We run the framework tender for state water, food and customs laboratories, which are replacing their gas chromatographs. We ask for a design of a single-channel bench gas chromatograph with a 100-vial liquid autosampler.

1. 500 instruments a year. The tender ceiling is €17,000 each, so works cost should stay near €6,000.
2. One split injector and one flame ionisation detector. Oven and both heated zones reach 450 °C. The oven cools from 450 to 50 °C within six minutes.
3. 100 standard vials, 12 x 32 mm, 0.5 kg in all, run unattended, with solvent and waste room for six 10 µL rinses per sample.
4. Open-market consumables only: 10 µL syringes with a 70 mm needle and 60 mm plunger stroke, 6.3 x 78.5 mm liners, 9 x 3 mm septa, and 30 m capillary columns on 175 mm cages.
5. The needle moves at 400 mm/s; the syringe delivers up to 50 µL/s.
6. 230 V, at most 1.3 kW, through an IEC C13 lead. Nine-pin serial and Ethernet connections.
7. Helium, hydrogen and air arrive at up to 6 bar in 1/8 inch tube.
8. With the door shut it takes at most 550 mm of bench width. It fits an 800 mm deep bench with its cables on, and under a shelf at 950 mm.
9. At most 40 kg, for two people to lift.
10. Laboratory staff change column, liner, septum and flame jet with hand tools, leaving the sampler in place.
11. Opening the oven cuts its heat, and a failed heater control must not overheat it. IEC 61010-1 applies.
12. The maker is an instrument builder with its own sheet-metal and machine shop. It can pay for at most fifteen moulds or press dies. One fitter does the final assembly, with hand tools and no optical alignment.

## Design

**What has to share the bench**

Three things want the same space: a box at 450 °C, electronics that must stay cool, and a robot that reaches 100 vials and one injector. The column cage sets the oven. A 175 mm coil is 179 mm over its winding, so I make the cavity 230 wide and 280 high, with 110 mm in front of a baffle and the fan and heater behind it.

Electronics under the oven would need about 100 mm of height for an 80 mm cooling fan and the rear sockets. That lifts the sampler's top from 856 to about 956 mm, over the shelf limit. So most of them go behind the oven, beyond a bulkhead. The cooling fan draws room air over the boards and blows it round the oven's shell, which stands 17 mm from the side panels.

**Reaching 100 vials with few parts**

A gantry over a square tray needs four motors and two long exposed slides. A turning tray with a swinging tower also needs four motors, but its two rotary axes can share a drive: the same motor, bracket, pulley, bearings, lock nut and home switch. The cost target decides for the tower.

The tower's pivot is 138 mm from the tray's axis and the needle's reach is 103 mm. The needle's arc therefore comes within 35 mm of the tray's centre and crosses all four vial rings, at radii of 43.5 to 97.5 mm. The same arc meets the injector and four wash vials. Three outer and two inner racks hold 20 vials each. The tray would cover the hot injector if it stood inboard, so its bowl overhangs the body's right side by 164 mm.

A 1.8° stepper driving the tray directly would move the outer ring 3.1 mm a step. A 12 to 96 tooth belt drive makes that 0.38 mm. Torque is easy: at most 1.2 kg of tray, vials, hub and pulley at about 80 mm is 0.008 kg m², and reaching 90°/s in 0.1 s takes 0.12 N m of the 0.9 available. The tower, about 2.2 kg at 70 mm, needs 0.17 N m for the same start. I leave out encoders and brakes for cost. A missed step then shows only at the next homing or when the guide's sensor disagrees, so the control must home both axes before each sample and after the last, or a wrong vial could go unnoticed.

**Pushing a thin needle through a septum**

The sled runs 145 mm on two 8 mm rods, driven by a belt at 40 mm a turn. Two long springs carry its 5.5 N weight at the top, so it stays up without power. At the bottom I estimate 12.7 N from them, 8 N from the guide's springs and 5 N from the septum, less the weight: 20 N. At a 6.4 mm pulley radius that is 0.13 N m, against 0.28 N m of holding torque. The speed is 600 rpm, so the torque left there needs a test.

These forces tilt the sled: 13 N at 50 mm, 12.7 N at 41 mm and the belt's 20 N at 30 mm, about 1.8 N m. The ball bushes are 36 mm apart, so they take 50 N, shared by two rods. That is 25 N a bush, about a tenth of an LM8UU's rating of some 260 N.

The 0.63 mm needle is the delicate piece. With 60 mm free it buckles at 2.05π² x 190,000 x 0.0077 / 60² = 8 N. A sprung guide therefore lands on the vial or injector first and holds the needle's lower end. A sensor sees the guide rise, and so finds a missing vial or an obstacle before the needle does. The plunger has its own small stepper with a 10 mm lead screw: 50 µL/s is 300 mm/s, or 1,800 rpm.

**Keeping 450 °C in, and letting it out**

Walls of 25 mm ceramic fibre over about 0.30 m² lose 0.09 x 0.30 x 400 / 0.025 = 430 W. Corners, posts and ducts add to that, so the 900 W coil leaves less than 470 W for heating up. The liner is 0.3 mm stainless steel, thin so that little metal has to be heated and cooled. Its lips lie in a fibre gasket and touch no other metal.

For cooling, one geared motor turns a shaft with two flaps. The intake opens on the oven fan's suction side and the vent on its pressure side, so no second blower is needed. A lagged tube carries the exhaust through the electronics bay. I estimate just under five minutes from 450 to 50 °C.

Injector and detector share one body, bracket and heater block design, each with a 60 W cartridge. The door's fibre pad floats on four springs, so it seals although folded sheet is never exact.

**Spending the moulds where folding fails**

At 500 a year press dies for the chassis would not pay. Pan, three upright frames and deck are laser-cut and folded steel with pressed-in nuts. Moulds go to the curved covers, the sampler's bowl, the racks and the keys, twelve in all. Each rack tool serves several racks per instrument. Hot gas parts are turned stainless steel; manifolds and tower frame are milled aluminium. Motors, ball bushes, valves, sensors and heaters are bought.

**Wires, pipes and the fitter's order**

The tower's cable passes up its hollow post. A slot in the foot lets the finished cable go in, and its plug passes the 13 mm bore end on. Mains, 24 V and signals pass the bulkhead through bushings; leads that end at a hot part are sleeved silicone or PTFE. Two manifolds on the rear panel meter carrier, split, hydrogen and air.

The fitter builds pan, front frame and outrigger, then oven, flaps, bulkhead, baffle and heated zones, then the rear panel, door and covers. The sampler is built aside. Its plate swings about one dowel in slots and moves the needle's arc about ±1.7 mm at the injector, so it is aligned by eye on the injector itself.

For service, two screws free the hatch over the injector, and one thumb screw frees the detector cover. Head and detector tower lift out through the deck with their tubes on. The column comes out through the door.

**Check against the request**

1. Cost: not costed; bought units and shop hours must be added up against the €6,000. Shared drives, open-loop motors and folded sheet serve it.
2. Temperature and cooling: to be tested. The septum is rated for 400 °C, so its seat must be shown to stay cooler than the 450 °C block.
3. Vials and rinses: met. There are 100 places; six rinses make 6 mL of waste, against a 10 mL waste vial and three 4 mL solvent vials.
4. Consumables: met, by the seats' sizes: 60 mm of plunger stroke above a 70 mm needle, a 7 mm bore with room for 80 mm of liner, a 9.1 mm septum seat, and 230 mm of oven for the 179 mm coil.
5. Speeds: to be tested, with both motors under load.
6. Power: a 1,000 W coil, 60 W fan and a 200 W supply would make 1,260 W, or about 1,290 W with the supply's losses. The coil's tolerance alone could use up the last 10 W, so it is a 900 W coil: even 10% over, 990 + 60 + 230 = 1,280 W. It heats up more slowly, and the draw is still to be tested. The three connections are met.
7. Gas: the inlets fit and the sensors read to 10 bar. Tightness is to be tested. Hydrogen must shut off when the flame goes out: its valve closes without current, but the control for it isn't shown yet.
8. Space: met without the guard, at 486 of 550 mm wide, about 700 of 800 mm deep with cables and 856 of 950 mm high; with it, still to be checked. The fully open door needs another 170 mm at the left.
9. Mass: an estimated 34.7 kg, of which the outrigger is 0.7 kg, leaves 5.3 kg for the guard and the exhaust's deflector, so the instrument is to be weighed with them.
10. Service: met by access, if the guard opens clear of the injector; the time is to be tested.
11. Safety: missed as long as the sampler has no guard and the exhaust no deflector. Door switch and 480 °C oven cut-out lie in the safety relay's circuit, so either cuts the coil even if the solid-state relay fails closed, and each zone block has its own cut-out. The exhaust blows oven air of up to 450 °C toward wall and cables; a deflector has to be added, which isn't in the model yet. Conformity is to be tested. There is no emergency stop: the mains rocker cuts all drives. At peak the tower pushes with 1.3 / 0.103 = 13 N at the needle and the sled with 42 N, so the risk to fingers must still be assessed. A guard of bent clear sheet round the tray, the injector and the tower's whole swing must keep hands out, with a switch that cuts the sampler's motors when it is opened; its fit under the shelf and its way of opening have to be worked out.
12. Tooling: met, with twelve moulds of fifteen. Alignment needs no optics; assembly hours are not costed, and a first build must show that one fitter manages with hand tools.

The overhang is the price of the layout. With 7 kg of sampler centred near x 170 and feet at x 130, about 160 N pressed on the bowl's outer edge would tip the instrument. So the outrigger, a 25 x 10 mm stainless bar screwed under the pan, holds a fifth foot at x 288, under the bowl. That foot hangs 1 mm clear of the bench, so the instrument doesn't rock on it. With 400 N on the edge it carries (400 - 160) x 194 / 158 = 295 N, and the bar bends by 295 x 132² x 333 / (3 x 195,000 x 2,083) = 1.4 mm, without the pan's own give. The bowl's front edge is then the weakest. It lies 136 mm ahead of the front feet and the weight about 170 mm behind them, so 340 x 170 / 136, or about 400 N, tips the instrument forward. The needle's 8 N against 5 N is another thin margin, and a bent needle or a hard septum uses it up. The piercing force has to be measured on used needles and hard septa; if it comes near 8 N, the needle needs a second support at mid-length.

The model below doesn't have the guard or the deflector yet. Release waits until both are made, the bowl's edge has been loaded, the guard's switch tried and every open point above settled.

design.py (build123d, millimetres) builds the pieces and their assembly, and ends with product, the parts list, where each made piece names the folder of its shop programs. Part 1 of 5:

FILE: design.py
"""Single-channel gas chromatograph with a 100-vial liquid sampler."""

import math
from functools import cache

from build123d import *


# ---------------------------------------------------------------- sizes: body (origin on the bench, under the door's foremost point)
HALF = 160  # half the body's width
FLOOR = 15  # underside of the pan, on its feet
FRONT, BULKHEAD, REAR = 90, 335, 555  # faces of the three upright frames
DECK = 446
SHEET, PANEL = 1.5, 1  # chassis and skin thickness
FLANGE, FLANGE_HOLE = 24, 12  # frames' flanges, and their screws from the face
FRAME_HALF = HALF - PANEL
FRAME_TOP, PAN_TOP = DECK - SHEET, FLOOR + SHEET
PAN_NOSE, PAN_SIDE = 14, 30
DECK_SKIRT = 20
WALL, DRAFT = 2.5, 1  # mouldings
CLEAR = {2.5: 2.9, 3: 3.4, 4: 4.5, 5: 5.5}  # clearance holes
PITCH = {2: 0.4, 2.5: 0.45, 3: 0.5, 4: 0.7, 5: 0.8, 6: 1}
CLINCH = {3: (4.2, 6.3, 1.5), 4: (5.4, 7.9, 2), 5: (6.4, 8.7, 2)}  # shank, body, height
PRESS_3, PIN_SEAT = 2.98, 6  # reamed seat of a 3 mm dowel, and its depth
FEET = [(x, y) for y in (78, 518) for x in (-130, 130)]
OUTRIGGER_X, OUTRIGGER_Y, OUTRIGGER_T = (-60, 300), (108, 133), 10  # between the front frame's screws and the pan's vents
OUTRIGGER_SCREWS, OUTRIGGER_FOOT = [(x, 120.5) for x in (-45, 130)], (288, 120.5)
PAN_SCREWS = (-90, 0, 100)  # x, in each frame's bottom flange
SIDE_SCREWS = (80, 390)  # z, in each frame's side flanges
PAN_SIDE_SCREWS = [(y, 33) for y in (215, 440)]
FRAME_ROWS = (FRONT + FLANGE_HOLE, BULKHEAD + SHEET - FLANGE_HOLE, REAR - FLANGE_HOLE)
DECK_SCREWS = [(-80, 35, 83), (-80, 126), (-125, 125)]  # x, by frame
VENT_SLOT, PAN_VENTS, SIDE_VENTS = (60, 5), [(10 * k, y) for k in range(-9, 10) for y in (165, 245)], [(130 + 10 * k, 370) for k in range(18)]  # air round the oven

PLINTH_FRONT, PLINTH_TOP = 8, 49
PLINTH_SCREWS = [(-70, 26), (70, 26), (-100, 76), (100, 76)]
ROCKER_AT, ROCKER_HOLE = (-118, 32), (30, 14)

DOOR_LOW, DOOR_TOP, DOOR_BACK = 52, 379, 86
DOOR_R, DOOR_CROWN = 925, 165  # the face's arc, and the height of its foremost point
DOOR_WELL, DOOR_FLOOR = 128, 56.7  # recess for the plug
DOOR_SCREWS = [(x, 68) for x in (-90, 90)]
PLUG_HALF, PLUG_Z, PLUG_FLOAT, PLUG_STUD_L = 124, (60, 364), 8, 25  # the shut door lifts the plug 2 off the studs' heads
PLUG_STUDS = [(x, z) for x in (-80, 80) for z in (112, 312)]
PLUG_BACK, PLUG_RIM, PLUG_SLEEVE = DOOR_FLOOR + PLUG_FLOAT, 12, (8, 6.2, 15)  # the pad's back, in its pan; the sleeves on which it slides
HINGE = (-152, 77)
HINGE_MID, HINGE_HALF, HINGE_T = -139, 17.5, 2
HINGE_LOW, HINGE_HIGH = 50, 381.3  # faces of the two brackets that look at the door
HINGE_SCREWS = [(-9, 14), (9, 14)]
DOOR_SWING = 110
LATCH_X, LATCH_Z, LATCH_H = (109, 150), 231, 24
LATCH_PIVOT, LATCH_LIFT = (141, 8), 3.5
LATCH_BACK, LATCH_DRAW, LATCH_SCREWS = 22, 0.5, (120, 130)
HOOK_Z, HOOK_T, HOOK_SCREWS = 234.8, 2, (28, 37)
HOOK_SHANK, HOOK_BARB, HOOK_NOSE, HOOK_UNDERCUT = (139, 144.2), 149.3, 110, 6
ROLLER_AT, ROLLER = (147.8, 97), (6, 4)  # the strike's cam follower
STRIKE_TOP = HOOK_Z + (HOOK_T - ROLLER[1]) / 2 - 0.5
STRIKE_SCREWS = [(FRONT + 15, 208), (FRONT + 15, 221)]
DOOR_SWITCH, DOOR_SWITCH_SCREWS = (149, 335), 10

POD_X, POD_Z, POD_LEAN = (-160, -7), (383.5, 543), 16.7
POD_FACE = (33, 440)  # y and z of the point on the face from which the keys are measured
POD_HALF = (POD_X[1] - POD_X[0]) / 2
POD_EAR = POD_HALF - WALL - 0.35
POD_CHIN, POD_CHIN_R, POD_STEP, POD_DEPTH = -47, 290, 8, 70
POD_SCREWS = [(78, 420), (78, 441)]  # y, z
POD_BACK_SCREWS = [(-120, 428), (-45, 428)]
POD_CABLE = (-83, 426)
KEY_SHEET = (141, -17, 95)  # width, lower and upper edge
DISPLAY_AT, DISPLAY = (-2, 64.5), (75, 17)
KEYS = [(-55.5, 64.5), (-26.5, 44), (-45.5, 22), *[(-54.5 + 18.5 * k, 1) for k in range(3)], *[(19.5, 2 + 13.6 * k) for k in range(4)],
        (38.5, 9.4), (38.5, 23), (47, 57.7), (47, 71.3), (59, 64.5)]
START_KEY = (-45.5, 44)
KEY_D, START_KEY_D, KEY_ROOM, KEY_PIP, KEY_WEB = 9, 13, 5, 2.7, 0.6  # the pip stands 0.2 over its 2.5 mm switch
LAMPS = [(-51.5 + 18.75 * k, 83) for k in range(5)]
LAMP_STAND = 4
KEYPAD_SCREWS = [(x, s) for x in (-64, 64) for s in (-13, 90)]

PURGE_X, PURGE_Z, PURGE_FRONT = (-4, 160), (383, 451), (28, 35)
PURGE_SNAPS, PURGE_SNAP_Z, PURGE_SNAP_LEAD = (12, 140), (424, 434), (5, 2.5)
NEEDLE_VALVES, TRAP_AT = {"make-up": (26, 427), "purge": (112, 427)}, (85, 427)  # behind the purge cover
HOOD_X, HOOD_Y, HOOD_Z = (-146, -12), (92, 332), (510, 500)  # detector cover: sides, ends, height at each end
HOOD_VENTS = [(146, 184), (204, 234)]
HOOD_VENT_PITCH, HOOD_VENT_COUNT = 6, 18
HOOD_SCREW = (-5.5, 248)  # in a lug at its right foot
HOOD_TONGUES = [(x, y) for row, y in (((-115, -43), HOOD_Y[0] + WALL / 2), ((-115, -58), HOOD_Y[1] - WALL / 2)) for x in row]  # uneven, so that it seats one way only

# ---------------------------------------------------------------- sizes: oven and gas path
OVEN_HALF, OVEN_Z, OVEN_DEPTH = 115, (72, 352), 110
LINER_T, LINER_LIP, LINER_BACK = 0.3, 10, 256
LINER_LAP, LAP_GAP, MOUTH = 8, 0.05, 20.5  # spot-welded corners; from the liner out to the frame's edge
INSULATION, SHELL_T = 25, 1
LAG_HALF = OVEN_HALF + 2 * LINER_T + LAP_GAP + INSULATION
LAG_Z = (OVEN_Z[0] - LINER_T - INSULATION, OVEN_Z[1] + LINER_T + INSULATION)
LAG_BACK = LINER_BACK + LINER_T + INSULATION
SHELL_BACK, ROOF = LAG_BACK + SHELL_T, LAG_Z[1] + SHELL_T
SHELL_SCREWS = [(-80, 389), (80, 389), (-60, 35), (60, 35), (-150, 150), (150, 150)]
BAFFLE_Y, BAFFLE_T, BAFFLE_GAP, POST_THREAD, POST_COLLAR = FRONT + OVEN_DEPTH, 0.8, 4, 9, 2
BAFFLE_POSTS = [(x, z) for x in (-84, 84) for z in (160, 334)]
FAN_Z, FAN_R, FAN_Y, FAN_BLADES = 222, 76, 244, 6
FAN_FACE, FAN_WASHER, FAN_THREAD = BULKHEAD + SHEET + 10, 1.6, 12
FAN_SHOULDER = FAN_FACE - FAN_Y - FAN_WASHER
FAN_MOUNTS = [(x, FAN_Z + z) for x in (-28, 28) for z in (-28, 28)]
HEATER_R, HEATER_Y = 88, 212
HEATER_POSTS = [(HEATER_R * math.cos(math.radians(a)), FAN_Z + HEATER_R * math.sin(math.radians(a))) for a in range(15, 360, 30)]  # 46 of coil between two
HEATER_LEADS, OVEN_PROBE, CUT_OUT, PROBE_STUDS = HEATER_POSTS[5], (102, 256), (0, 325), 13
LINER_BOND, BOND_WASHER, BOND_LUG = (0, 262), 0.5, 0.8  # the spacer that earths the liner; thickness of a toothed washer and of a ring terminal
DUCT_X, DUCT_Z, DUCT_D, DUCT_WALL, INTAKE_D = 60, 108, 60, 1, 56  # the last: the intake's mouth in the baffle
INTAKE_Y, VENT_Y = BAFFLE_Y + BAFFLE_T, LINER_BACK + LINER_T  # the intake opens on the fan's suction side, the vent on its pressure side
STAY_HALF, STAY_LEG, STAY_W, STAY_SCREWS = DUCT_X - DUCT_D / 2, 20, 16, [(x, DUCT_Z) for x in (-8, 8)]  # between the two ducts
FLAP_Y, FLAP_SHAFT, FLAP_FLAT, FLAP_SCREWS = 305, (-107.5, 96), 2, (-12, 12)
COUPLING_X, COUPLING_SCREWS, FLAP_MOTOR_SCREWS = (-117, -99), (-112.5, -103.5), 14
FLAP_MOTOR_X, FLAP_BRACKET_SCREWS = -122, [(-140, DUCT_Z - 12), (-140, DUCT_Z + 12)]
EXHAUST, EXHAUST_LAP, EXHAUST_STUB, LAGGING, LAGGING_PLAY = (65, 2), 20, 10, 12, 1  # a tube slid over the vent duct and out through the rear panel
EXHAUST_SCREW = BULKHEAD + SHEET + EXHAUST_LAP / 2
COLUMN_D, COLUMN_Y, CAGE_R = 175, 149, 82
HANGER_HALF, HANGER_SCREWS = 15, [(-8, 320), (8, 320)]
ZONE_Z, ZONE_HALF, ZONE_FOOT, ZONE_LENGTH, ZONE_T = 425, 28, 37, 44, 1  # bracket under injector and detector
ZONE_FLANGE, ZONE_BOLT, PORT_D = 38, 15, 1.7  # the ports take 1/16 inch tube
BODY_BOLT, BODY_SINK, BODY_THREAD, TUBE_WAY = 14, (6, 3.2), 6, 4  # the body's own screws; the slit in bracket and block that passes its lower tube
BLOCK_Z, CARTRIDGE_X, SENSOR_X = (-41, -7), 11, -10  # heater block, from the bracket's top
BLOCK_MID, BLOCK_SEATS, BLOCK_SCREW_Y, BLOCK_THREADS = sum(BLOCK_Z) / 2, ((6.5, 30), (3.1, 21)), 5, (6, 6.8)
CARTRIDGE_Z = (BLOCK_MID, BLOCK_MID - 10)  # heater and cut-out
BLOCK_LIFT = (0, -ZONE_T - BLOCK_Z[1])  # the injector's block stays clear of the septum's end; the detector's is screwed up against its flange
SPLIT_PORTS, HEAD_PORTS, GAS_WAYS = (2.3, -44), (8, 14.5), (60, 120)  # heights and headings of the gas ports
FLANGE_TOP, FITTING_THREAD, SEAL_SEAT = 10, 8, 1.2
INJECTOR_TOP, INJECTOR_RELIEF, SEPTUM_SEAT = 26, (10.4, 17, 19), (9.1, 23.5)  # diameter, heights
NUT_ACROSS, NUT_Z = 18, (19.5, 28, 30)  # septum nut: hexagon, and the boss for the start switch
COLLECTOR_SEAT, COLLECTOR_Z, COLLECTOR_RIM, COLLECTOR_ENDS, DETECTOR_TOP = 25, 33, 6, (-7, 9), 49
DETECTOR_D, COLLECTOR_D, JET_D, JET_BORE = 22, 10, 3, 0.28
JET_TOP = COLLECTOR_Z + COLLECTOR_ENDS[0] + 1  # the jet ends in the collector's mouth, so that the whole flame burns inside it
CAP_FOOT, CAP_RELIEF, CAP_TOP = 41, (12.4, 47.5, 49.5), 61.5
BIAS_Z, IGNITER_Z, TOWER_JACKET = 20.5, 55.5, (54, 48)  # the igniter stands in the mixed gas above the collector
STAND_OFFS, STAND_OFF_TUBE, PROBE_THREAD, IGNITER_TAIL = {"signal": 90, "bias": 80}, (6, 0.3), 4, 32  # they keep the leads' ends out of the tower's heat; the thread ends inside its wall
DETECTOR = (-79, 149)
DECK_OPENINGS = [((2, 83), (116, 225)), ((-130, -28), (116, 218)), ((-94, -64), (200, 262))]  # through which the injector's head and the detector's tower lift out on their tubes; the last passes the probes
HATCH_X, HATCH_Y, HATCH_HOLE = (-6, 89), (91, 232), 32  # under the two screws in front of the injector
FLUE_SHIELD, FLUE_SHIELD_Z, FLUE_SHIELD_T, FLUE_SHIELD_SCREWS = ((-116, -42), (120, 186)), 497, 0.8, [(-109, 127), (-49, 127)]
GAS_X, GAS_Z, GAS_PORT, MANIFOLD = (-10, 80), 388, 16, (64, 48, 25)
INLET_Z, OUTLET_Z, VALVE_Y, GAUGE_Y, VALVE_SEAT = 8, 16, -17, -35, 4
FLOW_SENSOR, MAKE_UP_AT, PURGE_VENT_AT, TRAP_STEM = (14, 30), (132, GAS_Z + INLET_Z), (132, 372), 14

# ---------------------------------------------------------------- sizes: electrics
BOARD_T, STANDOFF = 1.6, 10
MAIN_BOARD, MAIN_AT, MAIN_STAYS = (200, 100), (-10, 335), [(-25, 45), (25, -45)]
HEATER_BOARD, HEATER_BOARD_AT = (84, 110), (-102, 212)
METER_BOARD, METER_AT = (76, 44), (-92, 410)
SAMPLER_BOARD, SAMPLER_BOARD_AT = (160, 62), (-24, 314)
KEYPAD_BOARD, KEYPAD_MID = (138, 113), 38.5
BOARD_EDGE, POLE_PITCH, IGNITER_PITCH = 5, 2.5, 2  # screws from the boards' edges; JST XH sockets; the igniter's JST PH, whose plug fits no other
BUSHINGS = {"zones": (-15, 410), "gas": (60, 410), "mains": (-125, 72), "oven": (-112, 141), "probe": OVEN_PROBE}  # in the bulkhead
SWITCH_LEAD, DECK_LEAD = (-112, 33), (DETECTOR[0], 280)
LARGE_BUSHING, SMALL_BUSHING, SHIELD_BUSHING = 25, 16, 19
SHIELD_HALF, SHIELD_H, SHIELD_SCREWS = (42, 26), 32, 49  # room for the mated plugs, which pass its bushings
SUPPLY_AT, SUPPLY, SUPPLY_SCREWS = (-100, 425), (97, 159, 30), [(x, y) for x in (-30, 30) for y in (-55, 55)]
BIAS_AT, BIAS_SCREWS = (22, 412), 17
RELAY_AT, RELAY_SCREWS = (-20, 460), 24
INLET_AT, FUSE_AT, EARTH_AT, AIR_INLET = (-100, 90), (-100, 135), (-50, 90), (-70, 290)
INLET_HOLE, INLET_SCREWS = (28, 34), 20
COOLER, COOLER_SCREWS, COOLER_AT = 80, 35.75, (103, 196)  # on the bulkhead: it draws room air over the boards and blows it round the oven's shell
SOCKET_X, SOCKET_SCREWS = 118, 12.5
SOCKETS = {"power": 190, "serial": 220, "sync": 250, "service": 280, "network": 310}
SOCKET_HOLE, SERIAL_PORTS = (17, 13), ("serial", "sync", "service")
DSUB_HOLE, DSUB_FLANGE, DSUB_SHELL, DSUB_NOSE = (20.5, 11.4), (30.8, 12.5), (16.3, 7.9), 6.1  # D-sub 9 (IEC 60807-3), mounted from behind
JACK_THREAD, JACK_PITCH, JACK_POST = 2.84, 0.635, (4.75, 4.8)  # 4-40 UNC
PLUGS = {  # keyed sockets, from each board's middle
    "main": {"keypad": (78, 43), "meter": (58, 43), "injector": (42, 43), "detector": (30, 43), "start": (18, 43), "flaps": (2, 43), "igniter": (-15, 43), "carrier": (-40, 43), "bias": (-56, 43), "flame": (-72, 43),
             "flow": (-88, 12), "control": (70, -43), "cooler": (45, -43), "serial": (10, -43), "sync": (-12, -43), "service": (-34, -43), "network": (-56, -43), "probe": (-78, -43)},
    "heater": {"mains": (24, -44), "supply": (8, -44), "oven": (-8, -44), "fan": (-24, -44), "dc": (20, 48), "injector": (0, 48), "detector": (-20, 48), "control": (0, 13), "interlock": (32, 13), "relay": (-32, 13)},
    "meter": {"probe": (-27, 0), "main": (27, 0)},
    "keypad": {"main": (0, -48)},
    "sampler": {"tower": (-33, -25), "flag": (-62, -25), "tower motor": (-6, -25), "carousel flag": (10, -25), "carousel motor": (26, -25), "serial": (46, -25), "power": (62, -25)},
}

# ---------------------------------------------------------------- sizes: sampler base (origin on the carousel's axis, at the underside)
CAROUSEL, SAMPLER_Z = (207, 59), 456
PIVOT = (-58, 125)
REACH, HEADING, INJECTOR_HEADING, SWING = 103, -47, -160, (-175, 45)
BOWL_R, BOWL_H, TAIL_X, TAIL_Y = 117, 60, 69, 353
WELL_R, WELL_FLOOR, WELL_CORNER = 113.5, 35, 38  # a corner in the well keeps the rim thin
NECK_R, NECK_TOP = 25, 81
CREST_X, CREST_Y, CREST_H = (-95, 50), (326, 347), 13
PLATE_T = 5
WELL_SPACERS, DECK_SPACERS = (200, 270, 340), [(-12, 262), (-98, 200)]
WELL_SPACER_R, SPACERS = 90, (25, 50)
BAR_X, BAR_Y, BAR_SINK = (-108, -50), (33, 330), 5.5  # mounting bar
BAR_SCREWS = [(x, y) for x in (-100, -62) for y in (100, 315)]
PLATE_SCREWS, PLATE_ACCESS = [(-92, 42), (-60, 62), (-68, 195)], 10  # each is reached through the bowl
PLATE_DOWEL, PLATE_SWING = (-103, 270), 2.5  # the sampler swings about its dowel in slots, to bring the needle's arc over the injector
GLANDS = [(22, 272), (46, 272)]
BEARING, HUB_SEAT = (20, 32, 7), 31.98  # 6804, in an N7 seat
HUB_D, HUB_LOW, HUB_BOLT, PULLEY_THREAD = 44, 27, 19, 7
HUB_PIN = (HUB_BOLT / math.sqrt(2),) * 2  # the dowel that clocks tray or tower
POST_FOOT, POST_FOOT_T, POST_BOLT, POST_PILOT, POST_SHOULDER, POST_BORE = 45, 6, 17.5, 20, 23.6, 13
UPPER_BEARING = {"carousel": 44, "tower": 74}
HUB_TOP = {"carousel": 57, "tower": 96}
CABLE_SLOT, CABLE_Z, CABLE_HEADING = (8, 17), 9, 115  # the slot's width and top
BELT_PITCH, BELT_W, PULLEY_TEETH, PINION_TEETH = 3, 6, 96, 12  # HTD 3M
PULLEY_Z, BELT_Z, MOTOR_FACE = (19.5, 29.5), 20.5, 30.5
DRIVES = {"carousel": ((0, 0), 80, 215.3), "tower": (PIVOT, 90, 106.4)}  # axis, heading and distance of its motor
FLAG_R, HOME, BUFFERS = 36, {"carousel": 20, "tower": -160}, (170, 60)
FLAG_SEAT, FLAG_PRESS, FLAG_STEPS, STUD_L, BUFFER_H = 6, 0.025, (13, 19.5), 4.5, 14
LOCK_NUT, LOCK_NUT_HOLES = (30, 5), 12.6
STEPPER, STEPPER_L, STEPPER_HOLES, STEPPER_PILOT = 42, 25, 15.5, 22  # NEMA 17
SENSOR_HOLES, BELT_T, SLED_BELT_T = 9.5, 1.2, 0.8
BRACKET_T, BRACKET_LEG, BRACKET_SCREWS = 2, 26, [(39, -12), (39, 12)]
CARRIER_Z, CARRIER_R, CARRIER_BOLT, TRAY_TOP = (39, 41), 106, 29, 63
TRAY_HUB_D, KNOB_D, KNOB_TOP, KNOB_NECK = 64, 30, 80, (24, 6)
RACKS = {"outer": (3, 70.6, 110, ((97.5, 11), (81, 9))), "inner": (2, 33, 70, ((59.5, 12), (43.5, 8)))}  # count, radii, rings of vials
RACK_TURN = {"outer": 0, "inner": 30}
POCKET_D, POCKET_WALL, RACK_T, PEG_D = 12.3, 0.9, 2, 4  # for 12 x 32 vials
WASH, WASH_LOW = (-1, 11.5, 22, 32.5), 28  # headings of the waste and the three solvent vials; their cups' undersides
WASH_POCKETS = (23, 15.5)  # for a 10 mL waste vial 22.5 x 46, and 4 mL solvent vials 15 x 45

# ---------------------------------------------------------------- sizes: tower (origin on the pivot at the shells' lower edge, x toward the needle)
TOWER_Z = 552
COLUMN_R, TOWER_HALF, TOWER_H, CROWN_H = 38, 32, 302, 304
NOSE, NOSE_LEAN, NOSE_BOW = 120, 3.4, 10
NOSE_CORNER, NOSE_R = 9, 40
WINDOW_Z, WINDOW_BACK, WINDOW_SCREWS, INSERT = (22, 185), 20, (29, 178), (3.5, 4)
SHELL_SCREW_X, SHELL_SCREW_Z, SHELL_THREAD = 26, (14, 292), 7
FOOT_Z, HEAD_Z, PLATE_NOSE, BOSS_R, BOSS_LOW = (8, 20), (286, 298), 61, 26, -13.5
HEAD_NOSE, KEY_SEAT = 98, (3.02, 4.5)  # the springs' tongue, and the seat of the dowel that clocks the tower
BOSS_SCREWS, BOSS_SCREW_Z = (-82, -42, 118), -7
SPINE_X, SPINE_Y, SPINE_SCREWS, SPINE_THREAD, HEAD_SINK = (-22, 38.5), (-11, -5), (-10, 33), 9, 4
ROD_X, ROD_Y, ROD_D, ROD_SEAT, ROD_PLAY = 53, 11, 8, 8, 0.7
SLED_TRAVEL, PLUNGER_TRAVEL, PLUNGER_DRAWN, GUIDE_TRAVEL = 145, 60, 35, 66
SLED_MOTOR, IDLER_Z, SLED_TEETH, SLED_PITCH, SLED_BELT_Y = (17, 250), 38, 20, 2, (-19.5, -13.5)  # GT2
SLED_MOTOR_L, SLED_MOTOR_Y, SLED_BUSH = 34, SPINE_Y[1] - 2, (15, 24)  # NEMA 17; LM8UU ball bushes
SLED_X, SLED_HALF, SLED_TOP, SHELF_Z, TAIL_Z, SLED_LOW = (42.5, 62, 90), 20.5, 233, 216, 198, 173
CLAMP_Y, CLAMP_SCREWS, CLAMP_PINCH, CLAMP_GROOVE = -23.2, (206, 220), 0.1, (1.5, 0.8)
ANCHOR_X, ANCHOR_Y, ANCHOR_Z = 94, 22, (66, 293)  # the balance springs
FLAG_X, FLAG_DEPTH, PAD_X = 45.5, 8.5, 45
SCREW_X, SCREW_LEAD, SMALL_STEPPER, SMALL_STEPPER_L, SMALL_HOLES = 76, 10, 28, 45, 11.5  # NEMA 11
CARRIAGE_T, CARRIAGE_HALF, CARRIAGE_SCREWS = 5, 17, [(y, z) for y in (-6, 6) for z in (222.5, 229)]
BARREL_D, BARREL_Z = 6.5, (58, 136)  # 10 uL syringe
NEEDLE_D, NEEDLE_L, NEEDLE_TIP, NEEDLE_WAY = 0.63, 70, (0.47, 8), 0.8  # gauge 23s with a 26s tip; the shank buckles at 8 N
SADDLES, LUG_Z, SADDLE_FACE = ((62, 72), (124, 141)), (182, 192), 106.2
SYRINGE_LATCH_Y, SYRINGE_LATCH_Z, SYRINGE_LATCH = -8, (67, 129.5), (18, 8)
HOLDER_Z, BUTTON_Z, NUT_SCREWS = (144, 156), (147.5, 150.5), 8  # at the bottom of the stroke
FLANGE_SLOT, BUTTON_SLOT, STEM_SLOT = 5.2, 4.2, 1.7  # how far each reaches behind the needle
GUIDE_Z, GUIDE_RODS, GUIDE_ROD_L, CONE_SEAT = (-13, -5), [(101, -14), (101, 14)], 212, (8, 2.2)
GUIDE_NOSE, GUIDE_TIP, BARREL_SEAT = 12, -17, (7.5, 4.5)  # the nose meets one vial's cap alone, and sinks 4 further over an empty pocket
PLUNGER_SENSOR, GUIDE_SENSOR, GUIDE_WINDOW = (13, 150), (-13, 207), (GUIDE_RODS[0][1], 202.5)
JUNCTION, TOWER_PLUG = (0, 135), (16, 5, 8)  # the plug passes the post's bore end on

X, Y, Z = Vector(1, 0, 0), Vector(0, 1, 0), Vector(0, 0, 1)
STANDING = (Align.CENTER, Align.CENTER, Align.MIN)
CUT = Mode.SUBTRACT


def tan(angle):
    return math.tan(math.radians(angle))


def polar(r, angle, about=(0, 0)):
    return about[0] + r * math.cos(math.radians(angle)), about[1] + r * math.sin(math.radians(angle))


def both(v):
    return -v, v


def around(mid, size):
    return mid - size / 2, mid + size / 2


def corners(size, at=(0, 0)):
    """The four screws of a board."""
    return [(at[0] + x, at[1] + y) for x in both(size[0] / 2 - BOARD_EDGE) for y in both(size[1] / 2 - BOARD_EDGE)]


def level(points, z):
    return [(x, y, z) for x, y in points]


def upright(points, y):
    return [(x, y, z) for x, z in points]


def sideways(points, x):
    return [(x, y, z) for y, z in points]


def on_sampler(points):
    return [(x + CAROUSEL[0], y + CAROUSEL[1]) for x, y in points]


TOWER_AXIS = on_sampler([PIVOT])[0]
INJECTOR = polar(REACH, INJECTOR_HEADING, TOWER_AXIS)
ZONES = (INJECTOR, DETECTOR)
SAMPLER = Pos(*CAROUSEL, SAMPLER_Z)
TOWER = Pos(*TOWER_AXIS, TOWER_Z) * Rot(0, 0, HEADING)
POD = Pos(sum(POD_X) / 2, *POD_FACE) * Rot(90 - POD_LEAN, 0, 0)
NOSE_PLANE = Plane((NOSE, 0, 0), x_dir=(1, 0, -tan(NOSE_LEAN)), z_dir=(tan(NOSE_LEAN), 0, 1))


# ---------------------------------------------------------------- features
def facing(points, way):
    """A place at each point, its z along way."""
    return [Location(Plane(p, z_dir=way)) for p in points]


def block(x, y, z, mode=Mode.ADD):
    with Locations((sum(x) / 2, sum(y) / 2, sum(z) / 2)):
        Box(abs(x[1] - x[0]), abs(y[1] - y[0]), abs(z[1] - z[0]), mode=mode)


def pins(points, way, d, length, mode=Mode.ADD):
    with Locations(*facing(points, way)):
        Cylinder(d / 2, length, align=STANDING, mode=mode)


def holes(points, way, d, depth):
    pins(points, way, d, depth, CUT)


def pointed(points, way, d, depth):
    """Blind holes that end in the drill's point."""
    holes(points, way, d, depth)
    with Locations(*facing([Vector(p) + way * depth for p in points], way)):
        Cone(d / 2, 0, 0.3 * d, align=STANDING, mode=CUT)


def tapped(points, way, d, depth, pitch=None):
    """Blind threads, drilled three pitches deeper."""
    pitch = pitch or PITCH[d]
    holes(points, way, d, depth)
    pointed(points, way, round(d - pitch, 2), depth + 3 * pitch)


def cones(points, way, d, height, draft=DRAFT, mode=Mode.ADD):
    """Drafted bosses or pockets, d across at the root."""
    with Locations(*facing(points, way)):
        Cone(d / 2, d / 2 - height * tan(draft), height, align=STANDING, mode=mode)


def outline(points):
    """A polygon; a third number rounds that corner."""
    with BuildSketch(mode=Mode.PRIVATE) as sketch:
        with BuildLine():
            ends = []
            for before, corner, after in zip([points[-1], *points], points, [*points[1:], points[0]]):
                at = Vector(*corner[:2])
                if len(corner) < 3 or not corner[2]:
                    ends.append((at, at))
                    continue
                back, ahead = ((Vector(*p[:2]) - at).normalized() for p in (before, after))
                half = math.radians(back.get_angle(ahead)) / 2
                ends.append(tuple(at + way * (corner[2] / math.tan(half)) for way in (back, ahead)))
                ThreePointArc(ends[-1][0], at + (back + ahead).normalized() * (corner[2] / math.sin(half) - corner[2]), ends[-1][1])
            for (_, start), (end, _) in zip(ends, [*ends[1:], ends[0]]):
                if (end - start).length > 1e-6:
                    Line(start, end)
        make_face()
    return sketch.sketch


def oblong(u, v, r=0):
    return outline([(u[0], v[0], r), (u[1], v[0], r), (u[1], v[1], r), (u[0], v[1], r)])


def strip(path, t):
    """The section of a bent sheet whose metal lies left of the path; a third number is that bend's inside radius, else one thickness."""
    points = [Vector(*p[:2]) for p in path]
    ways = [(b - a).normalized() for a, b in zip(points, points[1:])]
    near, far = [], []
    for corner, at, into, out in zip(path, points, [ways[0], *ways], [*ways, ways[-1]]):
        turn, r = into.cross(out).Z, corner[2] if len(corner) > 2 else t
        other = at + Z.cross(into + out) * (t / (1 + into.dot(out)))
        radii = (0, 0) if abs(turn) < 1e-9 else (r + t, r) if turn > 0 else (r, r + t)
        near.append((at.X, at.Y, radii[0]))
        far.append((other.X, other.Y, radii[1]))
    return outline(near + far[::-1])


def along_x(section, span, mode=Mode.ADD):
    """Extrudes a section in y and z."""
    extrude(Plane.YZ.offset(span[0]) * section, span[1] - span[0], dir=X, mode=mode)


def along_y(section, span, mode=Mode.ADD):
    """Extrudes a section in x and z."""
    extrude(Plane.XZ.offset(-span[0]) * section, span[1] - span[0], dir=Y, mode=mode)


def along_z(section, span, mode=Mode.ADD):
    extrude(Plane.XY.offset(span[0]) * section, span[1] - span[0], dir=Z, mode=mode)


def drafted(section, low, high, draft=DRAFT, mode=Mode.ADD):
    """A prism that has the section at low and narrows toward high."""
    face = (Plane.XY.offset(low) * section).faces()[0]
    face = face if face.normal_at().Z * (high - low) > 0 else -face
    return extrude(face, abs(high - low), taper=draft, mode=mode)


def turned(profile, mode=Mode.ADD):
    """Revolves points (diameter, z) about z."""
    revolve(Plane.XZ * outline([(p[0] / 2, *p[1:]) for p in profile]), Axis.Z, mode=mode)


def hexagon(across):
    return outline([polar(across / math.sqrt(3), 60 * k) for k in range(6)])


def disc(d, at=(0, 0)):
    with BuildSketch(mode=Mode.PRIVATE) as sketch:
        with Locations(at):
            Circle(d / 2)
    return sketch.sketch


def slots(points, length, width, angle=0):
    with BuildSketch(mode=Mode.PRIVATE) as sketch:
        with Locations(*points):
            SlotOverall(length, width, rotation=angle)
    return sketch.sketch


def grille(at, radius, pitch):
    """Staggered holes within a circle."""
    n = int(radius / pitch * 1.2) + 1
    spots = [((i + j % 2 / 2) * pitch, j * pitch * math.sqrt(3) / 2) for j in range(-n, n + 1) for i in range(-n, n + 1)]
    return [(at[0] + u, at[1] + v) for u, v in spots if math.hypot(u, v) <= radius]


def tube(outer, inner, length):
    with BuildPart() as part:
        Cylinder(outer / 2, length, align=STANDING)
        if inner:
            Cylinder(inner / 2, length, align=STANDING, mode=CUT)
    return part.part


# ---------------------------------------------------------------- moulded covers of the body
def plinth_body(wall=0):
    """The plinth's outside, or with a wall the room in it."""
    with BuildPart() as part:
        drafted(outline([(wall - HALF, PLINTH_FRONT + wall, 5 - wall), (HALF - wall, PLINTH_FRONT + wall, 5 - wall), (HALF - wall, FRONT + 10), (wall - HALF, FRONT + 10)]), FLOOR, PLINTH_TOP - wall)
        if not wall:
            fillet(part.faces().sort_by(Axis.Z)[-1].edges(), 2)
    return part.part


def plinth_window():
    """Snap-in cut-out of the mains rocker."""
    with BuildPart() as part:
        block(around(ROCKER_AT[0], ROCKER_HOLE[0]), (PLINTH_FRONT - 40, PLINTH_FRONT + 4), around(ROCKER_AT[1], ROCKER_HOLE[1]))
    return part.part


def make_plinth():
    with BuildPart() as part:
        add(plinth_body())
        add(plinth_body(WALL), mode=CUT)
        drafted(oblong((-200, 200), (FRONT - 0.8, 200)), PLINTH_TOP + 1, FLOOR - 1, mode=CUT)
        block((-HALF, HINGE_MID + HINGE_HALF + 2), (HINGE[1] - 9, FRONT), (PLINTH_TOP - WALL - 1, PLINTH_TOP), CUT)
        cones(level(PLINTH_SCREWS, PLINTH_TOP - WALL), -Z, 8.4, PLINTH_TOP - WALL - PAN_TOP, 0.5)
        cones(level(PLINTH_SCREWS, PAN_TOP), Z, 3.45, 28, 0.5, CUT)
        add(plinth_window(), mode=CUT)
    return part.part


def pod_point(y, z):
    """A point of the body's side view, along and out of the pod's face."""
    p = (POD.inverse() * Pos(0, y, z)).position
    return p.Y, p.Z


def pod_body(wall=0):
    top = (POD_Z[1] - POD_FACE[1]) / math.cos(math.radians(POD_LEAN)) - wall * (1 + tan(POD_LEAN)) * 1.03
    with BuildPart() as chin:
        block(both(100), (-110, -10), (-wall - POD_STEP, 1))
        cones([(0, POD_CHIN + POD_CHIN_R, -wall - POD_STEP)], Z, 2 * (POD_CHIN_R - wall), 20, 2, CUT)
    with BuildPart() as part:
        drafted(oblong(both(POD_HALF - wall), (-90, 150)), -POD_DEPTH, -wall, 0.5)
        fillet(part.faces().sort_by(Axis.Z)[-1].edges().filter_by(Axis.Y), 3.5 - wall)
        along_x(outline([(-80, 1), (top - tan(POD_LEAN) * (1 + wall), 1), (top + tan(POD_LEAN) * (71 - wall), -71), (-80, -71)]), both(100), Mode.INTERSECT)
        add(chin.part, mode=CUT)
    return part.part


def pod_room():
    """All that lies above the door and in front of the frame."""
    with BuildPart() as part:
        along_x(outline([pod_point(y, z) for y, z in ((-200, POD_Z[0]), (FRONT - 0.2, POD_Z[0]), (FRONT - 0.2, 700), (-200, 700))]), both(200))
    return part.part


def make_pod(drilled=True):
    with BuildPart() as part:
        add(pod_body())
        add(pod_body(WALL), mode=CUT)
        add(pod_room(), mode=Mode.INTERSECT)
        cones(level(KEYPAD_SCREWS, -WALL), -Z, 5.2, KEY_ROOM)
        holes(level(KEYPAD_SCREWS, -WALL - KEY_ROOM), Z, 1.8, KEY_ROOM + 0.8)
        holes(level(KEYS, 0), -Z, KEY_D + 0.4, WALL)
        holes([(*START_KEY, 0)], -Z, START_KEY_D + 0.4, WALL)
        holes(level(LAMPS, 0), -Z, 3.3, WALL)
        along_z(oblong(around(DISPLAY_AT[0], DISPLAY[0]), around(DISPLAY_AT[1], DISPLAY[1]), 1), (-WALL, 0), CUT)
        if drilled:
            holes(sideways([pod_point(*p) for p in POD_SCREWS], -HALF), X, CLEAR[3], 2 * HALF)
    return part.part


def make_key_sheet():
    with BuildPart() as part:
        along_z(oblong(both(KEY_SHEET[0] / 2), KEY_SHEET[1:], 3), (0, 0.5))
        holes(level(KEYS, 0), Z, KEY_D + 0.4, 0.5)
        holes([(*START_KEY, 0)], Z, START_KEY_D + 0.4, 0.5)
        holes(level(LAMPS, 0), Z, 3.3, 0.5)
        along_z(oblong(around(DISPLAY_AT[0], DISPLAY[0]), around(DISPLAY_AT[1], DISPLAY[1]), 1), (0, 0.5), CUT)
    return part.part


def make_key(d=KEY_D):
    """A silicone key whose skirt is trapped between board and pod, over a tactile switch."""
    with BuildPart() as part:
        turned([(d + 1, 0), (d + 3.4, 0), (d + 3, KEY_ROOM), (d, KEY_ROOM), (d - 0.2, 9, 1), (0, 9), (0, KEY_PIP), (3.6, KEY_PIP), (4, KEY_ROOM - KEY_WEB), (d + 0.6, KEY_ROOM - KEY_WEB)])
    return part.part


def make_start_key():
    return make_key(START_KEY_D)


def purge_body(wall=0):
    lean = (PURGE_FRONT[1] - PURGE_FRONT[0]) / (PURGE_Z[1] - PURGE_Z[0])
    with BuildPart() as part:
        drafted(oblong((PURGE_X[0] + wall, PURGE_X[1] - wall), (0, FRONT + 10)), PURGE_Z[0], PURGE_Z[1] + 1)
        along_x(outline([(PURGE_FRONT[0] + wall - lean, PURGE_Z[0] - 1), (FRONT + 20, PURGE_Z[0] - 1), (FRONT + 20, PURGE_Z[1] - wall), (PURGE_FRONT[1] + wall, PURGE_Z[1] - wall, 6 - wall)]), both(200), Mode.INTERSECT)
        if not wall:
            fillet([e for e in part.edges() if e.center().Z > PURGE_Z[0] + 1 and e.center().Y < FRONT and abs(e.center().X - sum(PURGE_X) / 2) > 70], 2)
    return part.part


def purge_end():
    """All that lies behind the cover's open end."""
    with BuildPart() as part:
        drafted(oblong((-200, 200), (FRONT - 0.75, 200)), PURGE_Z[1] + 1, PURGE_Z[0] - 1, 0.6)
    return part.part


def purge_snap(x):
    """A blade under the cover's top whose barb catches behind the front frame, and lets go over a 45 degree ramp; its nose tapers on three sides, to find the slot."""
    out, behind = 1 if x > sum(PURGE_X) / 2 else -1, FRONT + SHEET + 0.1
    (low, high), (lead, taper), nose = PURGE_SNAP_Z, PURGE_SNAP_LEAD, behind + 1.3 + PURGE_SNAP_LEAD[0]
    section = [(-0.85, FRONT - 4), (0.85, FRONT - 4), (0.85, behind - 0.2), (1.75, behind + 0.7), (1.75, nose - lead), (-0.25, nose), (-0.85, nose)]
    with BuildPart() as barb:
        drafted(outline([(x + out * u, y) for u, y in section]), high, low, 0.5)
        along_x(outline([(0, low), (nose - lead, low), (nose, low + taper), (nose, high - taper), (nose - lead, high), (0, high)]), around(x, 6), Mode.INTERSECT)
    with BuildPart() as part:
        drafted(oblong(around(x, 2), (FRONT - 22, FRONT + 1)), PURGE_Z[1] - WALL, low, 0.5)
        add(purge_end(), mode=CUT)
        add(barb.part)
    return part.part


def make_purge_cover():
    with BuildPart() as part:
        add(purge_body())
        add(purge_body(WALL), mode=CUT)
        add(purge_end(), mode=CUT)
        for x in PURGE_SNAPS:
            add(purge_snap(x))
    return part.part


def hood_body(wall=0):
    with BuildPart() as part:
        drafted(oblong((HOOD_X[0] + wall, HOOD_X[1] - wall), (HOOD_Y[0] + wall, HOOD_Y[1] - wall), 14 - wall), DECK, HOOD_Z[0] + 2, 2)
        along_x(outline([(HOOD_Y[0] - 1, HOOD_Z[0] - wall), (HOOD_Y[1] + 1, HOOD_Z[1] - wall), (HOOD_Y[1] + 1, 600), (HOOD_Y[0] - 1, 600)]), both(200), CUT)
        fillet(part.faces().sort_by(Axis.Z)[-1].edges(), 9 - wall)
    return part.part


def make_detector_cover():
    mid = sum(HOOD_X) / 2
    with BuildPart() as part:
        add(hood_body())
        add(hood_body(WALL), mode=CUT)
        for start, end in HOOD_VENTS:
            row = [(mid + HOOD_VENT_PITCH * (k - (HOOD_VENT_COUNT - 1) / 2), (start + end) / 2) for k in range(HOOD_VENT_COUNT)]
            along_z(slots(row, end - start, 2.5, 90), (HOOD_Z[1] - 5, HOOD_Z[0]), CUT)
        along_z(slots(HOOD_TONGUES, 12, 2), (DECK - 1.4, DECK))
        drafted(oblong((HOOD_X[1] - 2, HOOD_SCREW[0] + 5), around(HOOD_SCREW[1], 14), 1.5), DECK, DECK + WALL)
        holes(level([HOOD_SCREW], DECK), Z, CLEAR[3], WALL)
        cones(level(FLUE_SHIELD_SCREWS, HOOD_Z[0] - WALL - 1), -Z, 5.2, HOOD_Z[0] - WALL - 1 - FLUE_SHIELD_Z)
        holes(level(FLUE_SHIELD_SCREWS, FLUE_SHIELD_Z), Z, 1.8, 7.5)
    return part.part


def make_flue_shield():
    """Hangs under the detector cover's roof and spreads the flame's gas"""
    with BuildPart() as part:
        along_z(oblong(*FLUE_SHIELD, 5), (-FLUE_SHIELD_T, 0))
        holes(level(FLUE_SHIELD_SCREWS, 0), -Z, 2.5, FLUE_SHIELD_T)
    return part.part


# ---------------------------------------------------------------- door
def door_face(z):
    return DOOR_R - math.sqrt(DOOR_R**2 - (z - DOOR_CROWN) ** 2)


def door_path():
    """The skin's outer side from the top flange round to the bottom one: short flats run into the arc."""
    up, down = (math.asin((z - DOOR_CROWN) / DOOR_R) for z in (DOOR_TOP - 10, DOOR_LOW + 10))
    apex, mid = DOOR_R / math.cos((up - down) / 2), (up + down) / 2
    y, z = DOOR_R - apex * math.cos(mid), DOOR_CROWN + apex * math.sin(mid)
    return [(DOOR_BACK, DOOR_TOP), (y + (DOOR_TOP - z) * math.tan(up), DOOR_TOP, 2), (y, z, DOOR_R - PANEL), (y + (DOOR_LOW - z) * math.tan(down), DOOR_LOW, 2), (DOOR_BACK, DOOR_LOW)]


def latch_shape(less=0):
    h = LATCH_H / 2 - less
    return outline([(LATCH_X[0] + less, LATCH_Z - h, h), (LATCH_X[1] - less, LATCH_Z - h, 1), (LATCH_X[1] - less, LATCH_Z + h, 1), (LATCH_X[0] + less, LATCH_Z + h, h)])


def hook_slot():
    return oblong((HOOK_SHANK[0] - 7.5, HOOK_BARB + 2), (HOOK_Z - 1.5, HOOK_Z + HOOK_T + 1.5), 1)


def make_door_skin():
    with BuildPart() as part:
        along_x(strip(door_path(), PANEL), both(HALF))
        along_y(latch_shape(2), (-1, 10), CUT)
        holes([(*HINGE, DOOR_LOW)], Z, 7.5, DOOR_TOP - DOOR_LOW)
        holes(level(DOOR_SCREWS, DOOR_LOW), Z, CLEAR[3], DOOR_TOP - DOOR_LOW)
    return part.part


def make_door_liner():
    """Cheeks that follow the skin's arc, a rim, and the well for the plug."""
    low, high = DOOR_LOW + PANEL, DOOR_TOP - PANEL
    side = [(HALF, -1), (HALF, DOOR_BACK), (DOOR_WELL, DOOR_BACK), (DOOR_WELL, DOOR_FLOOR)]
    with BuildPart() as part:
        along_z(strip(side + [(-x, y) for x, y in side[::-1]], PANEL), (low + 0.2, high - 0.2))
        along_x(disc(2 * (DOOR_R - PANEL - 0.2), (DOOR_R, DOOR_CROWN)), both(HALF), Mode.INTERSECT)
        for z, inward in ((low, 1), (high, -1)):
            along_x(outline([(door_face(z) - 1, z), (door_face(z) + 5, z), (door_face(z) - 1, z + 6 * inward)]), both(HALF), CUT)
            block(both(106), (DOOR_FLOOR - PANEL, DOOR_FLOOR), (z, z + 3 * inward), CUT)
        along_x(strip([(DOOR_BACK - 8, high), (DOOR_FLOOR - PANEL, high), (DOOR_FLOOR - PANEL, low), (DOOR_BACK - 8, low)], PANEL), both(104))
        holes(level(DOOR_SCREWS, low), Z, CLINCH[3][0], high - low)
        holes(upright(PLUG_STUDS, DOOR_FLOOR), -Y, CLINCH[4][0], PANEL)
        along_y(hook_slot(), (DOOR_BACK - PANEL, DOOR_BACK), CUT)
    return part.part


# ---------------------------------------------------------------- sampler covers and trays
def base_outline(less=0):
    """The bowl with the tail behind it."""
    r, x = BOWL_R - less, TAIL_X - less
    with BuildSketch(mode=Mode.PRIVATE) as sketch:
        Circle(r)
        add(outline([(-r, 0), (x, 0), (x, TAIL_Y - less, 20 - less), (-r, TAIL_Y - less, 20 - less)]))
        fillet(sketch.vertices().sort_by_distance((x, math.sqrt(r * r - x * x), 0))[0], 16 + less)
    return sketch.sketch


def bowl_spacers():
    """The spacers under the bowl's screws, by their length."""
    return {SPACERS[0]: [polar(WELL_SPACER_R, a) for a in WELL_SPACERS], SPACERS[1]: DECK_SPACERS}


def wash_outline(width, waste):
    """Along the needle's arc, and wider round the waste vial; origin on the pivot."""
    with BuildSketch(mode=Mode.PRIVATE) as sketch:
        SlotArc(Edge.make_circle(REACH, start_angle=WASH[0], end_angle=WASH[-1]), width)
        add(disc(waste, polar(REACH, WASH[0])))
    return sketch.sketch


@cache
def bowl_body():
    with BuildPart() as part:
        drafted(base_outline(), 0, BOWL_H)
        fillet(part.faces().sort_by(Axis.Z)[-1].edges(), 1.5)
        drafted(oblong(CREST_X, CREST_Y, 8), BOWL_H, BOWL_H + CREST_H, 3)
        fillet(part.faces().sort_by(Axis.Z)[-1].edges(), 3)
        cones([(0, 0, BOWL_H)], -Z, 2 * WELL_R, BOWL_H - WELL_FLOOR, mode=CUT)
        drafted(outline([(0.05 - WELL_R, 0), (0, 0), (0, WELL_CORNER), (0.05 - WELL_R, WELL_CORNER, 1.5)]), BOWL_H, WELL_FLOOR, mode=CUT)
        cones([(*PIVOT, WELL_FLOOR)], Z, 2 * NECK_R + 1, NECK_TOP - WELL_FLOOR, 0.6)
        cones([(0, 0, WELL_FLOOR)], Z, HUB_D + 5.6, 5)
        cones(level(PLATE_SCREWS[:2], WELL_FLOOR), Z, PLATE_ACCESS + 3.2, 2.5)
        for length, points in bowl_spacers().items():
            cones(level(points, PLATE_T + length + 2 * WALL), -Z, 10, WALL, 3, CUT)
    return part.part


@cache
def bowl_room():
    with BuildPart() as room:
        drafted(base_outline(WALL), 0, BOWL_H - WALL)
        cones([(0, 0, BOWL_H)], -Z, 2 * (WELL_R + WALL), BOWL_H - WELL_FLOOR + WALL, mode=CUT)
        drafted(oblong((-130, 130), (-130, WELL_CORNER + WALL)), WELL_FLOOR - WALL, BOWL_H, -DRAFT, CUT)
        drafted(oblong((CREST_X[0] + WALL, CREST_X[1] - WALL), (CREST_Y[0] + WALL, CREST_Y[1] - WALL), 8 - WALL), BOWL_H - WALL, BOWL_H + CREST_H - WALL, 3)
        cones([(*PIVOT, WELL_FLOOR - WALL)], Z, HUB_D + 2.4, NECK_TOP - WELL_FLOOR + WALL, 0.6)
        cones([(0, 0, WELL_FLOOR - WALL)], Z, HUB_D + 1.8, 10)
        for length, points in bowl_spacers().items():
            cones(level(points, PLATE_T + length + WALL), -Z, 14, WALL, 3, CUT)
    return room.part


def make_bowl():
    with BuildPart() as part:
        add(bowl_body())
        add(bowl_room(), mode=CUT)
        for length, points in bowl_spacers().items():
            holes(level(points, PLATE_T + length), Z, CLEAR[4], WALL)
        holes(level(PLATE_SCREWS[:2], WELL_FLOOR - WALL), Z, PLATE_ACCESS, 2 * WALL)
        holes(level(PLATE_SCREWS[2:], BOWL_H), -Z, PLATE_ACCESS, WALL)
        along_z(Pos(*PIVOT) * wash_outline(WASH_POCKETS[1] + 2.7, WASH_POCKETS[0] + 2.7), (BOWL_H - WALL, BOWL_H), CUT)
        along_z(slots([((CREST_X[0] + CREST_X[1]) / 2, CREST_Y[0] - 7)], 122, 8), (BOWL_H - WALL, BOWL_H), CUT)
    return part.part


def rack_pockets(kind):
    count, _, _, rings = RACKS[kind]
    return [[polar(r, 360 / count / n * (k + 0.5)) for k in range(n)] for r, n in rings]


def rack_pegs(kind):
    ring = rack_pockets(kind)[0]
    return [ring[1], ring[-2]]


def vial_cups(points, top, low, d=POCKET_D):
    cones(level(points, top - RACK_T), -Z, d + 2 * POCKET_WALL + 0.2, top - RACK_T - low, 0.5)
    cones(level(points, top), -Z, d + 0.25, top - low - 1, 0.5, CUT)


def rack(kind):
    """Twenty cups under a sector, on two pegs."""
    count, inner, outer, _ = RACKS[kind]
    top, span = TRAY_TOP - CARRIER_Z[1], 360 / count
    with BuildPart() as part:
        with BuildSketch(Plane.XY.offset(top - RACK_T)):
            Circle(outer)
            Circle(inner, mode=CUT)
            apex = polar(0.2 / math.sin(math.radians(span / 2)), span / 2)
            add(outline([apex, *(polar(200, a, apex) for a in (0, span / 2, span))]), mode=Mode.INTERSECT)
        extrude(amount=RACK_T)
        vial_cups(sum(rack_pockets(kind), []), top, 0)
        pins(level(rack_pegs(kind), 0), -Z, PEG_D - 0.2, 2)
    return part.part


def make_outer_rack():
    return rack("outer")


def make_inner_rack():
    return rack("inner")

def make_wash_tray():
    """Three solvent vials and the waste, on the needle's arc; origin on the pivot, at the bowl's top."""
    with BuildPart() as part:
        along_z(wash_outline(26, WASH_POCKETS[0] + 6), (0, RACK_T))
        for headings, d in zip((WASH[:1], WASH[1:]), WASH_POCKETS):
            vial_cups([polar(REACH, a) for a in headings], RACK_T, WASH_LOW - BOWL_H, d)
    return part.part


def make_tray_hub():
    """The lift-off tray's centre with its knob; origin at its underside."""
    top, seat, knob = (z - CARRIER_Z[1] for z in (TRAY_TOP, HUB_TOP["carousel"], KNOB_TOP))
    with BuildPart() as part:
        turned([(HUB_D + 1.2, 0), (TRAY_HUB_D, 0), (TRAY_HUB_D, top - 0.5), (TRAY_HUB_D - 1, top), (KNOB_NECK[0], top), (KNOB_NECK[0], top + KNOB_NECK[1]), (KNOB_D, top + KNOB_NECK[1]), (KNOB_D, knob, 2), (0, knob),
                (0, seat), (HUB_D + 0.2, seat), (HUB_D + 0.2, 0.5)])
        pointed([(*HUB_PIN, seat)], Z, 3.1, 3.5)
        tapped(level(carrier_screws(), 0), Z, 3, 8)
    return part.part


def nose_path(less=0, back=WINDOW_BACK):
    """The nose's section, square to its lean, from one flat side round to the other; the radii are the outer ones."""
    half, apex = TOWER_HALF - less, (NOSE_R / math.cos(math.radians(NOSE_BOW)) - NOSE_R) - less / math.cos(math.radians(NOSE_BOW))
    corner = apex - half * tan(NOSE_BOW)
    return [(-back, -half), (corner, -half, NOSE_CORNER - less), (apex, 0, NOSE_R - less), (corner, half, NOSE_CORNER - less), (-back, half)]


def roofed(low, high):
    """All between two heights that close in from the seam by the draft."""
    fall = 50 * tan(DRAFT)
    return outline([(-50, low + fall), (0, low), (50, low + fall), (50, high - fall), (0, high), (-50, high - fall)])


@cache
def tower_body(wall=0):
    low = -2 * wall
    with BuildPart() as column:
        pins([(0, 0, -10)], Z, 2 * (COLUMN_R - wall), CROWN_H + 20)
        along_x(roofed(low, CROWN_H - wall), both(50), Mode.INTERSECT)
    with BuildPart() as part:
        extrude(NOSE_PLANE.offset(-20) * outline(nose_path(wall, NOSE)), TOWER_H + 40, dir=NOSE_PLANE.z_dir)
        along_x(roofed(low, TOWER_H - wall), (0, 200), Mode.INTERSECT)
        add(column.part)
    return part.part


def window_screws():
    return [(NOSE + z * tan(NOSE_LEAN) - WINDOW_BACK + 3.6, z) for z in WINDOW_SCREWS]


def window_opening(grow=0):
    """The window's outline from the side."""
    edge = lambda z: NOSE + z * tan(NOSE_LEAN) - WINDOW_BACK - grow
    low, high = WINDOW_Z[0] - grow, WINDOW_Z[1] + grow
    return outline([(edge(low), low), (200, low), (200, high), (edge(high), high)])


def window_lugs():
    with BuildSketch(mode=Mode.PRIVATE) as sketch:
        for x, z in window_screws():
            add(oblong((x - 8, x + 3.5), around(z, 7), 2))
    return sketch.sketch


def tower_shell(side):
    """The half on that side of the seam."""
    inner = TOWER_HALF - WALL
    with BuildPart() as opening:
        drafted(window_opening(0.8), -1, TOWER_HALF + 1)
    with BuildPart() as part:
        add(tower_body())
        add(tower_body(WALL), mode=CUT)
        block((-50, 200), (-50, 0), (-10, 320), Mode.INTERSECT)
        add(Rot(90, 0, 0) * opening.part, mode=CUT)
        along_y(window_lugs(), (-inner, INSERT[1] - inner))
        holes(upright(window_screws(), -inner), Y, *INSERT)
        holes([(SHELL_SCREW_X, -TOWER_HALF, z) for z in SHELL_SCREW_Z], Y, CLEAR[3], WALL)
        if side > 0:
            mirror(about=Plane.XZ, mode=Mode.REPLACE)
    return part.part


def make_near_shell():
    return tower_shell(-1)


def make_far_shell():
    return tower_shell(1)


def make_window():
    path = [(*p[:2], *(r - WALL for r in p[2:])) for p in nose_path()]
    with BuildPart() as part:
        extrude(NOSE_PLANE * strip(path, WALL), WINDOW_Z[1] + 10, dir=NOSE_PLANE.z_dir)
        block((0, 200), both(40), WINDOW_Z, Mode.INTERSECT)
        holes(upright(window_screws(), -TOWER_HALF), Y, CLEAR[2.5], 2 * TOWER_HALF)
    return part.part


def make_latch_hook():
    """Its catch lies behind the strike's roller, undercut so that the door's push draws it home; the ramp lifts it when the door is shut."""
    x, (left, right) = LATCH_PIVOT[0], HOOK_SHANK
    touch = polar(ROLLER[0] / 2 + 0.03, 90 - HOOK_UNDERCUT, ROLLER_AT)
    catch = [(u, touch[1] - (u - touch[0]) * tan(HOOK_UNDERCUT)) for u in (right, HOOK_BARB)]
    with BuildPart() as part:
        along_z(outline([(x - 3.5, LATCH_BACK + 2, 1), (right, LATCH_BACK + 2, 1), (*catch[0], 0.5), (*catch[1], 0.3), (HOOK_BARB, catch[1][1] + 1.5), (x, HOOK_NOSE, 1), (left, HOOK_NOSE, 1),
                         (left, 60), (x - 3.5, 45)]), (0, HOOK_T))
        holes([(x, y, 0) for y in HOOK_SCREWS], Z, CLEAR[3], HOOK_T)
    return part.part


def make_latch_clamp():
    """Draws the latch against the skin from behind."""
    (low, high), back = around(LATCH_Z, LATCH_H + 4), LATCH_BACK + LATCH_DRAW + PANEL
    with BuildPart() as part:
        along_x(strip([(door_face(low) + PANEL + 0.02, low), (back, low), (back, high), (door_face(high) + PANEL + 0.02, high)], PANEL), (LATCH_SCREWS[0] - 6, LATCH_SCREWS[1] + 5))
        holes([(x, back, LATCH_Z) for x in LATCH_SCREWS], -Y, CLEAR[3], PANEL)
    return part.part


def make_strike():
    """A shelf on the frame's flange, for the roller."""
    x = FRAME_HALF - SHEET
    with BuildPart() as part:
        along_y(strip([(x, STRIKE_SCREWS[0][1] - 6), (x, STRIKE_TOP), (ROLLER_AT[0] - 4, STRIKE_TOP)], SHEET), (FRONT + 2 * SHEET, FRONT + 22))
        holes(sideways(STRIKE_SCREWS, x), -X, CLINCH[3][0], SHEET)
        holes([(*ROLLER_AT, STRIKE_TOP)], -Z, 3.1, SHEET)
    return part.part


def make_hinge_bracket():
    """Origin on the frame, in the face that looks at the door; one of its two seats takes the pin."""
    with BuildPart() as part:
        along_x(strip([(HINGE[1] - FRONT - 7, 0), (0, 0), (0, 22)], HINGE_T), both(HINGE_HALF))
        holes([(x, HINGE[1] - FRONT, 0) for x in both(HINGE[0] - HINGE_MID)], Z, 4, HINGE_T)
        holes(upright(HINGE_SCREWS, 0), -Y, CLEAR[4], HINGE_T)
    return part.part


def make_hinge_pin():
    with BuildPart() as part:
        turned([(0, -HINGE_T), (3.6, -HINGE_T), (4.03, 0.3 - HINGE_T), (4.03, 0), (9, 0), (9, 1), (5.95, 1), (5.95, 8), (4.95, 8.5), (0, 8.5)])
    return part.part


def make_plug_pan():
    """Spreads the springs' push over the pad's back, and holds its edges"""
    (low, high), rim = PLUG_Z, PLUG_BACK + PLUG_RIM
    with BuildPart() as part:
        along_z(strip([(PLUG_HALF, rim), (PLUG_HALF, PLUG_BACK), (-PLUG_HALF, PLUG_BACK), (-PLUG_HALF, rim)], PANEL), (low + 2.5, high - 2.5))
        along_x(strip([(rim, low), (PLUG_BACK, low), (PLUG_BACK, high), (rim, high)], PANEL), both(PLUG_HALF - 2.5))
        holes(upright(PLUG_STUDS, PLUG_BACK), -Y, 6.6, PANEL)
    return part.part


def make_plug_spring():
    return tube(10, 8.4, PLUG_FLOAT - PANEL)


# ---------------------------------------------------------------- chassis
def relay_screws():
    return [(RELAY_AT[0], RELAY_AT[1] + y) for y in both(RELAY_SCREWS)]


def make_pan():
    rows = [(x, y) for x in PAN_SCREWS for y in FRAME_ROWS]
    with BuildPart() as part:
        along_y(strip([(-FRAME_HALF, FLOOR + PAN_SIDE), (-FRAME_HALF, FLOOR), (FRAME_HALF, FLOOR), (FRAME_HALF, FLOOR + PAN_SIDE)], SHEET), (FRONT + 3, REAR - 3))
        along_z(oblong(both(HALF - 6), (PAN_NOSE, REAR), 3), (FLOOR, PAN_TOP))
        holes(level(rows + PLINTH_SCREWS + [(SUPPLY_AT[0] + x, SUPPLY_AT[1] + y) for x, y in SUPPLY_SCREWS], FLOOR), Z, CLEAR[4], SHEET)
        holes(level(FEET + OUTRIGGER_SCREWS, FLOOR), Z, CLINCH[5][0], SHEET)
        holes(level(relay_screws(), FLOOR), Z, CLINCH[3][0], SHEET)
        along_z(slots(PAN_VENTS, *VENT_SLOT, 90), (FLOOR, PAN_TOP), CUT)
        holes(sideways(PAN_SIDE_SCREWS, -HALF), X, CLINCH[4][0], 2 * HALF)
    return part.part
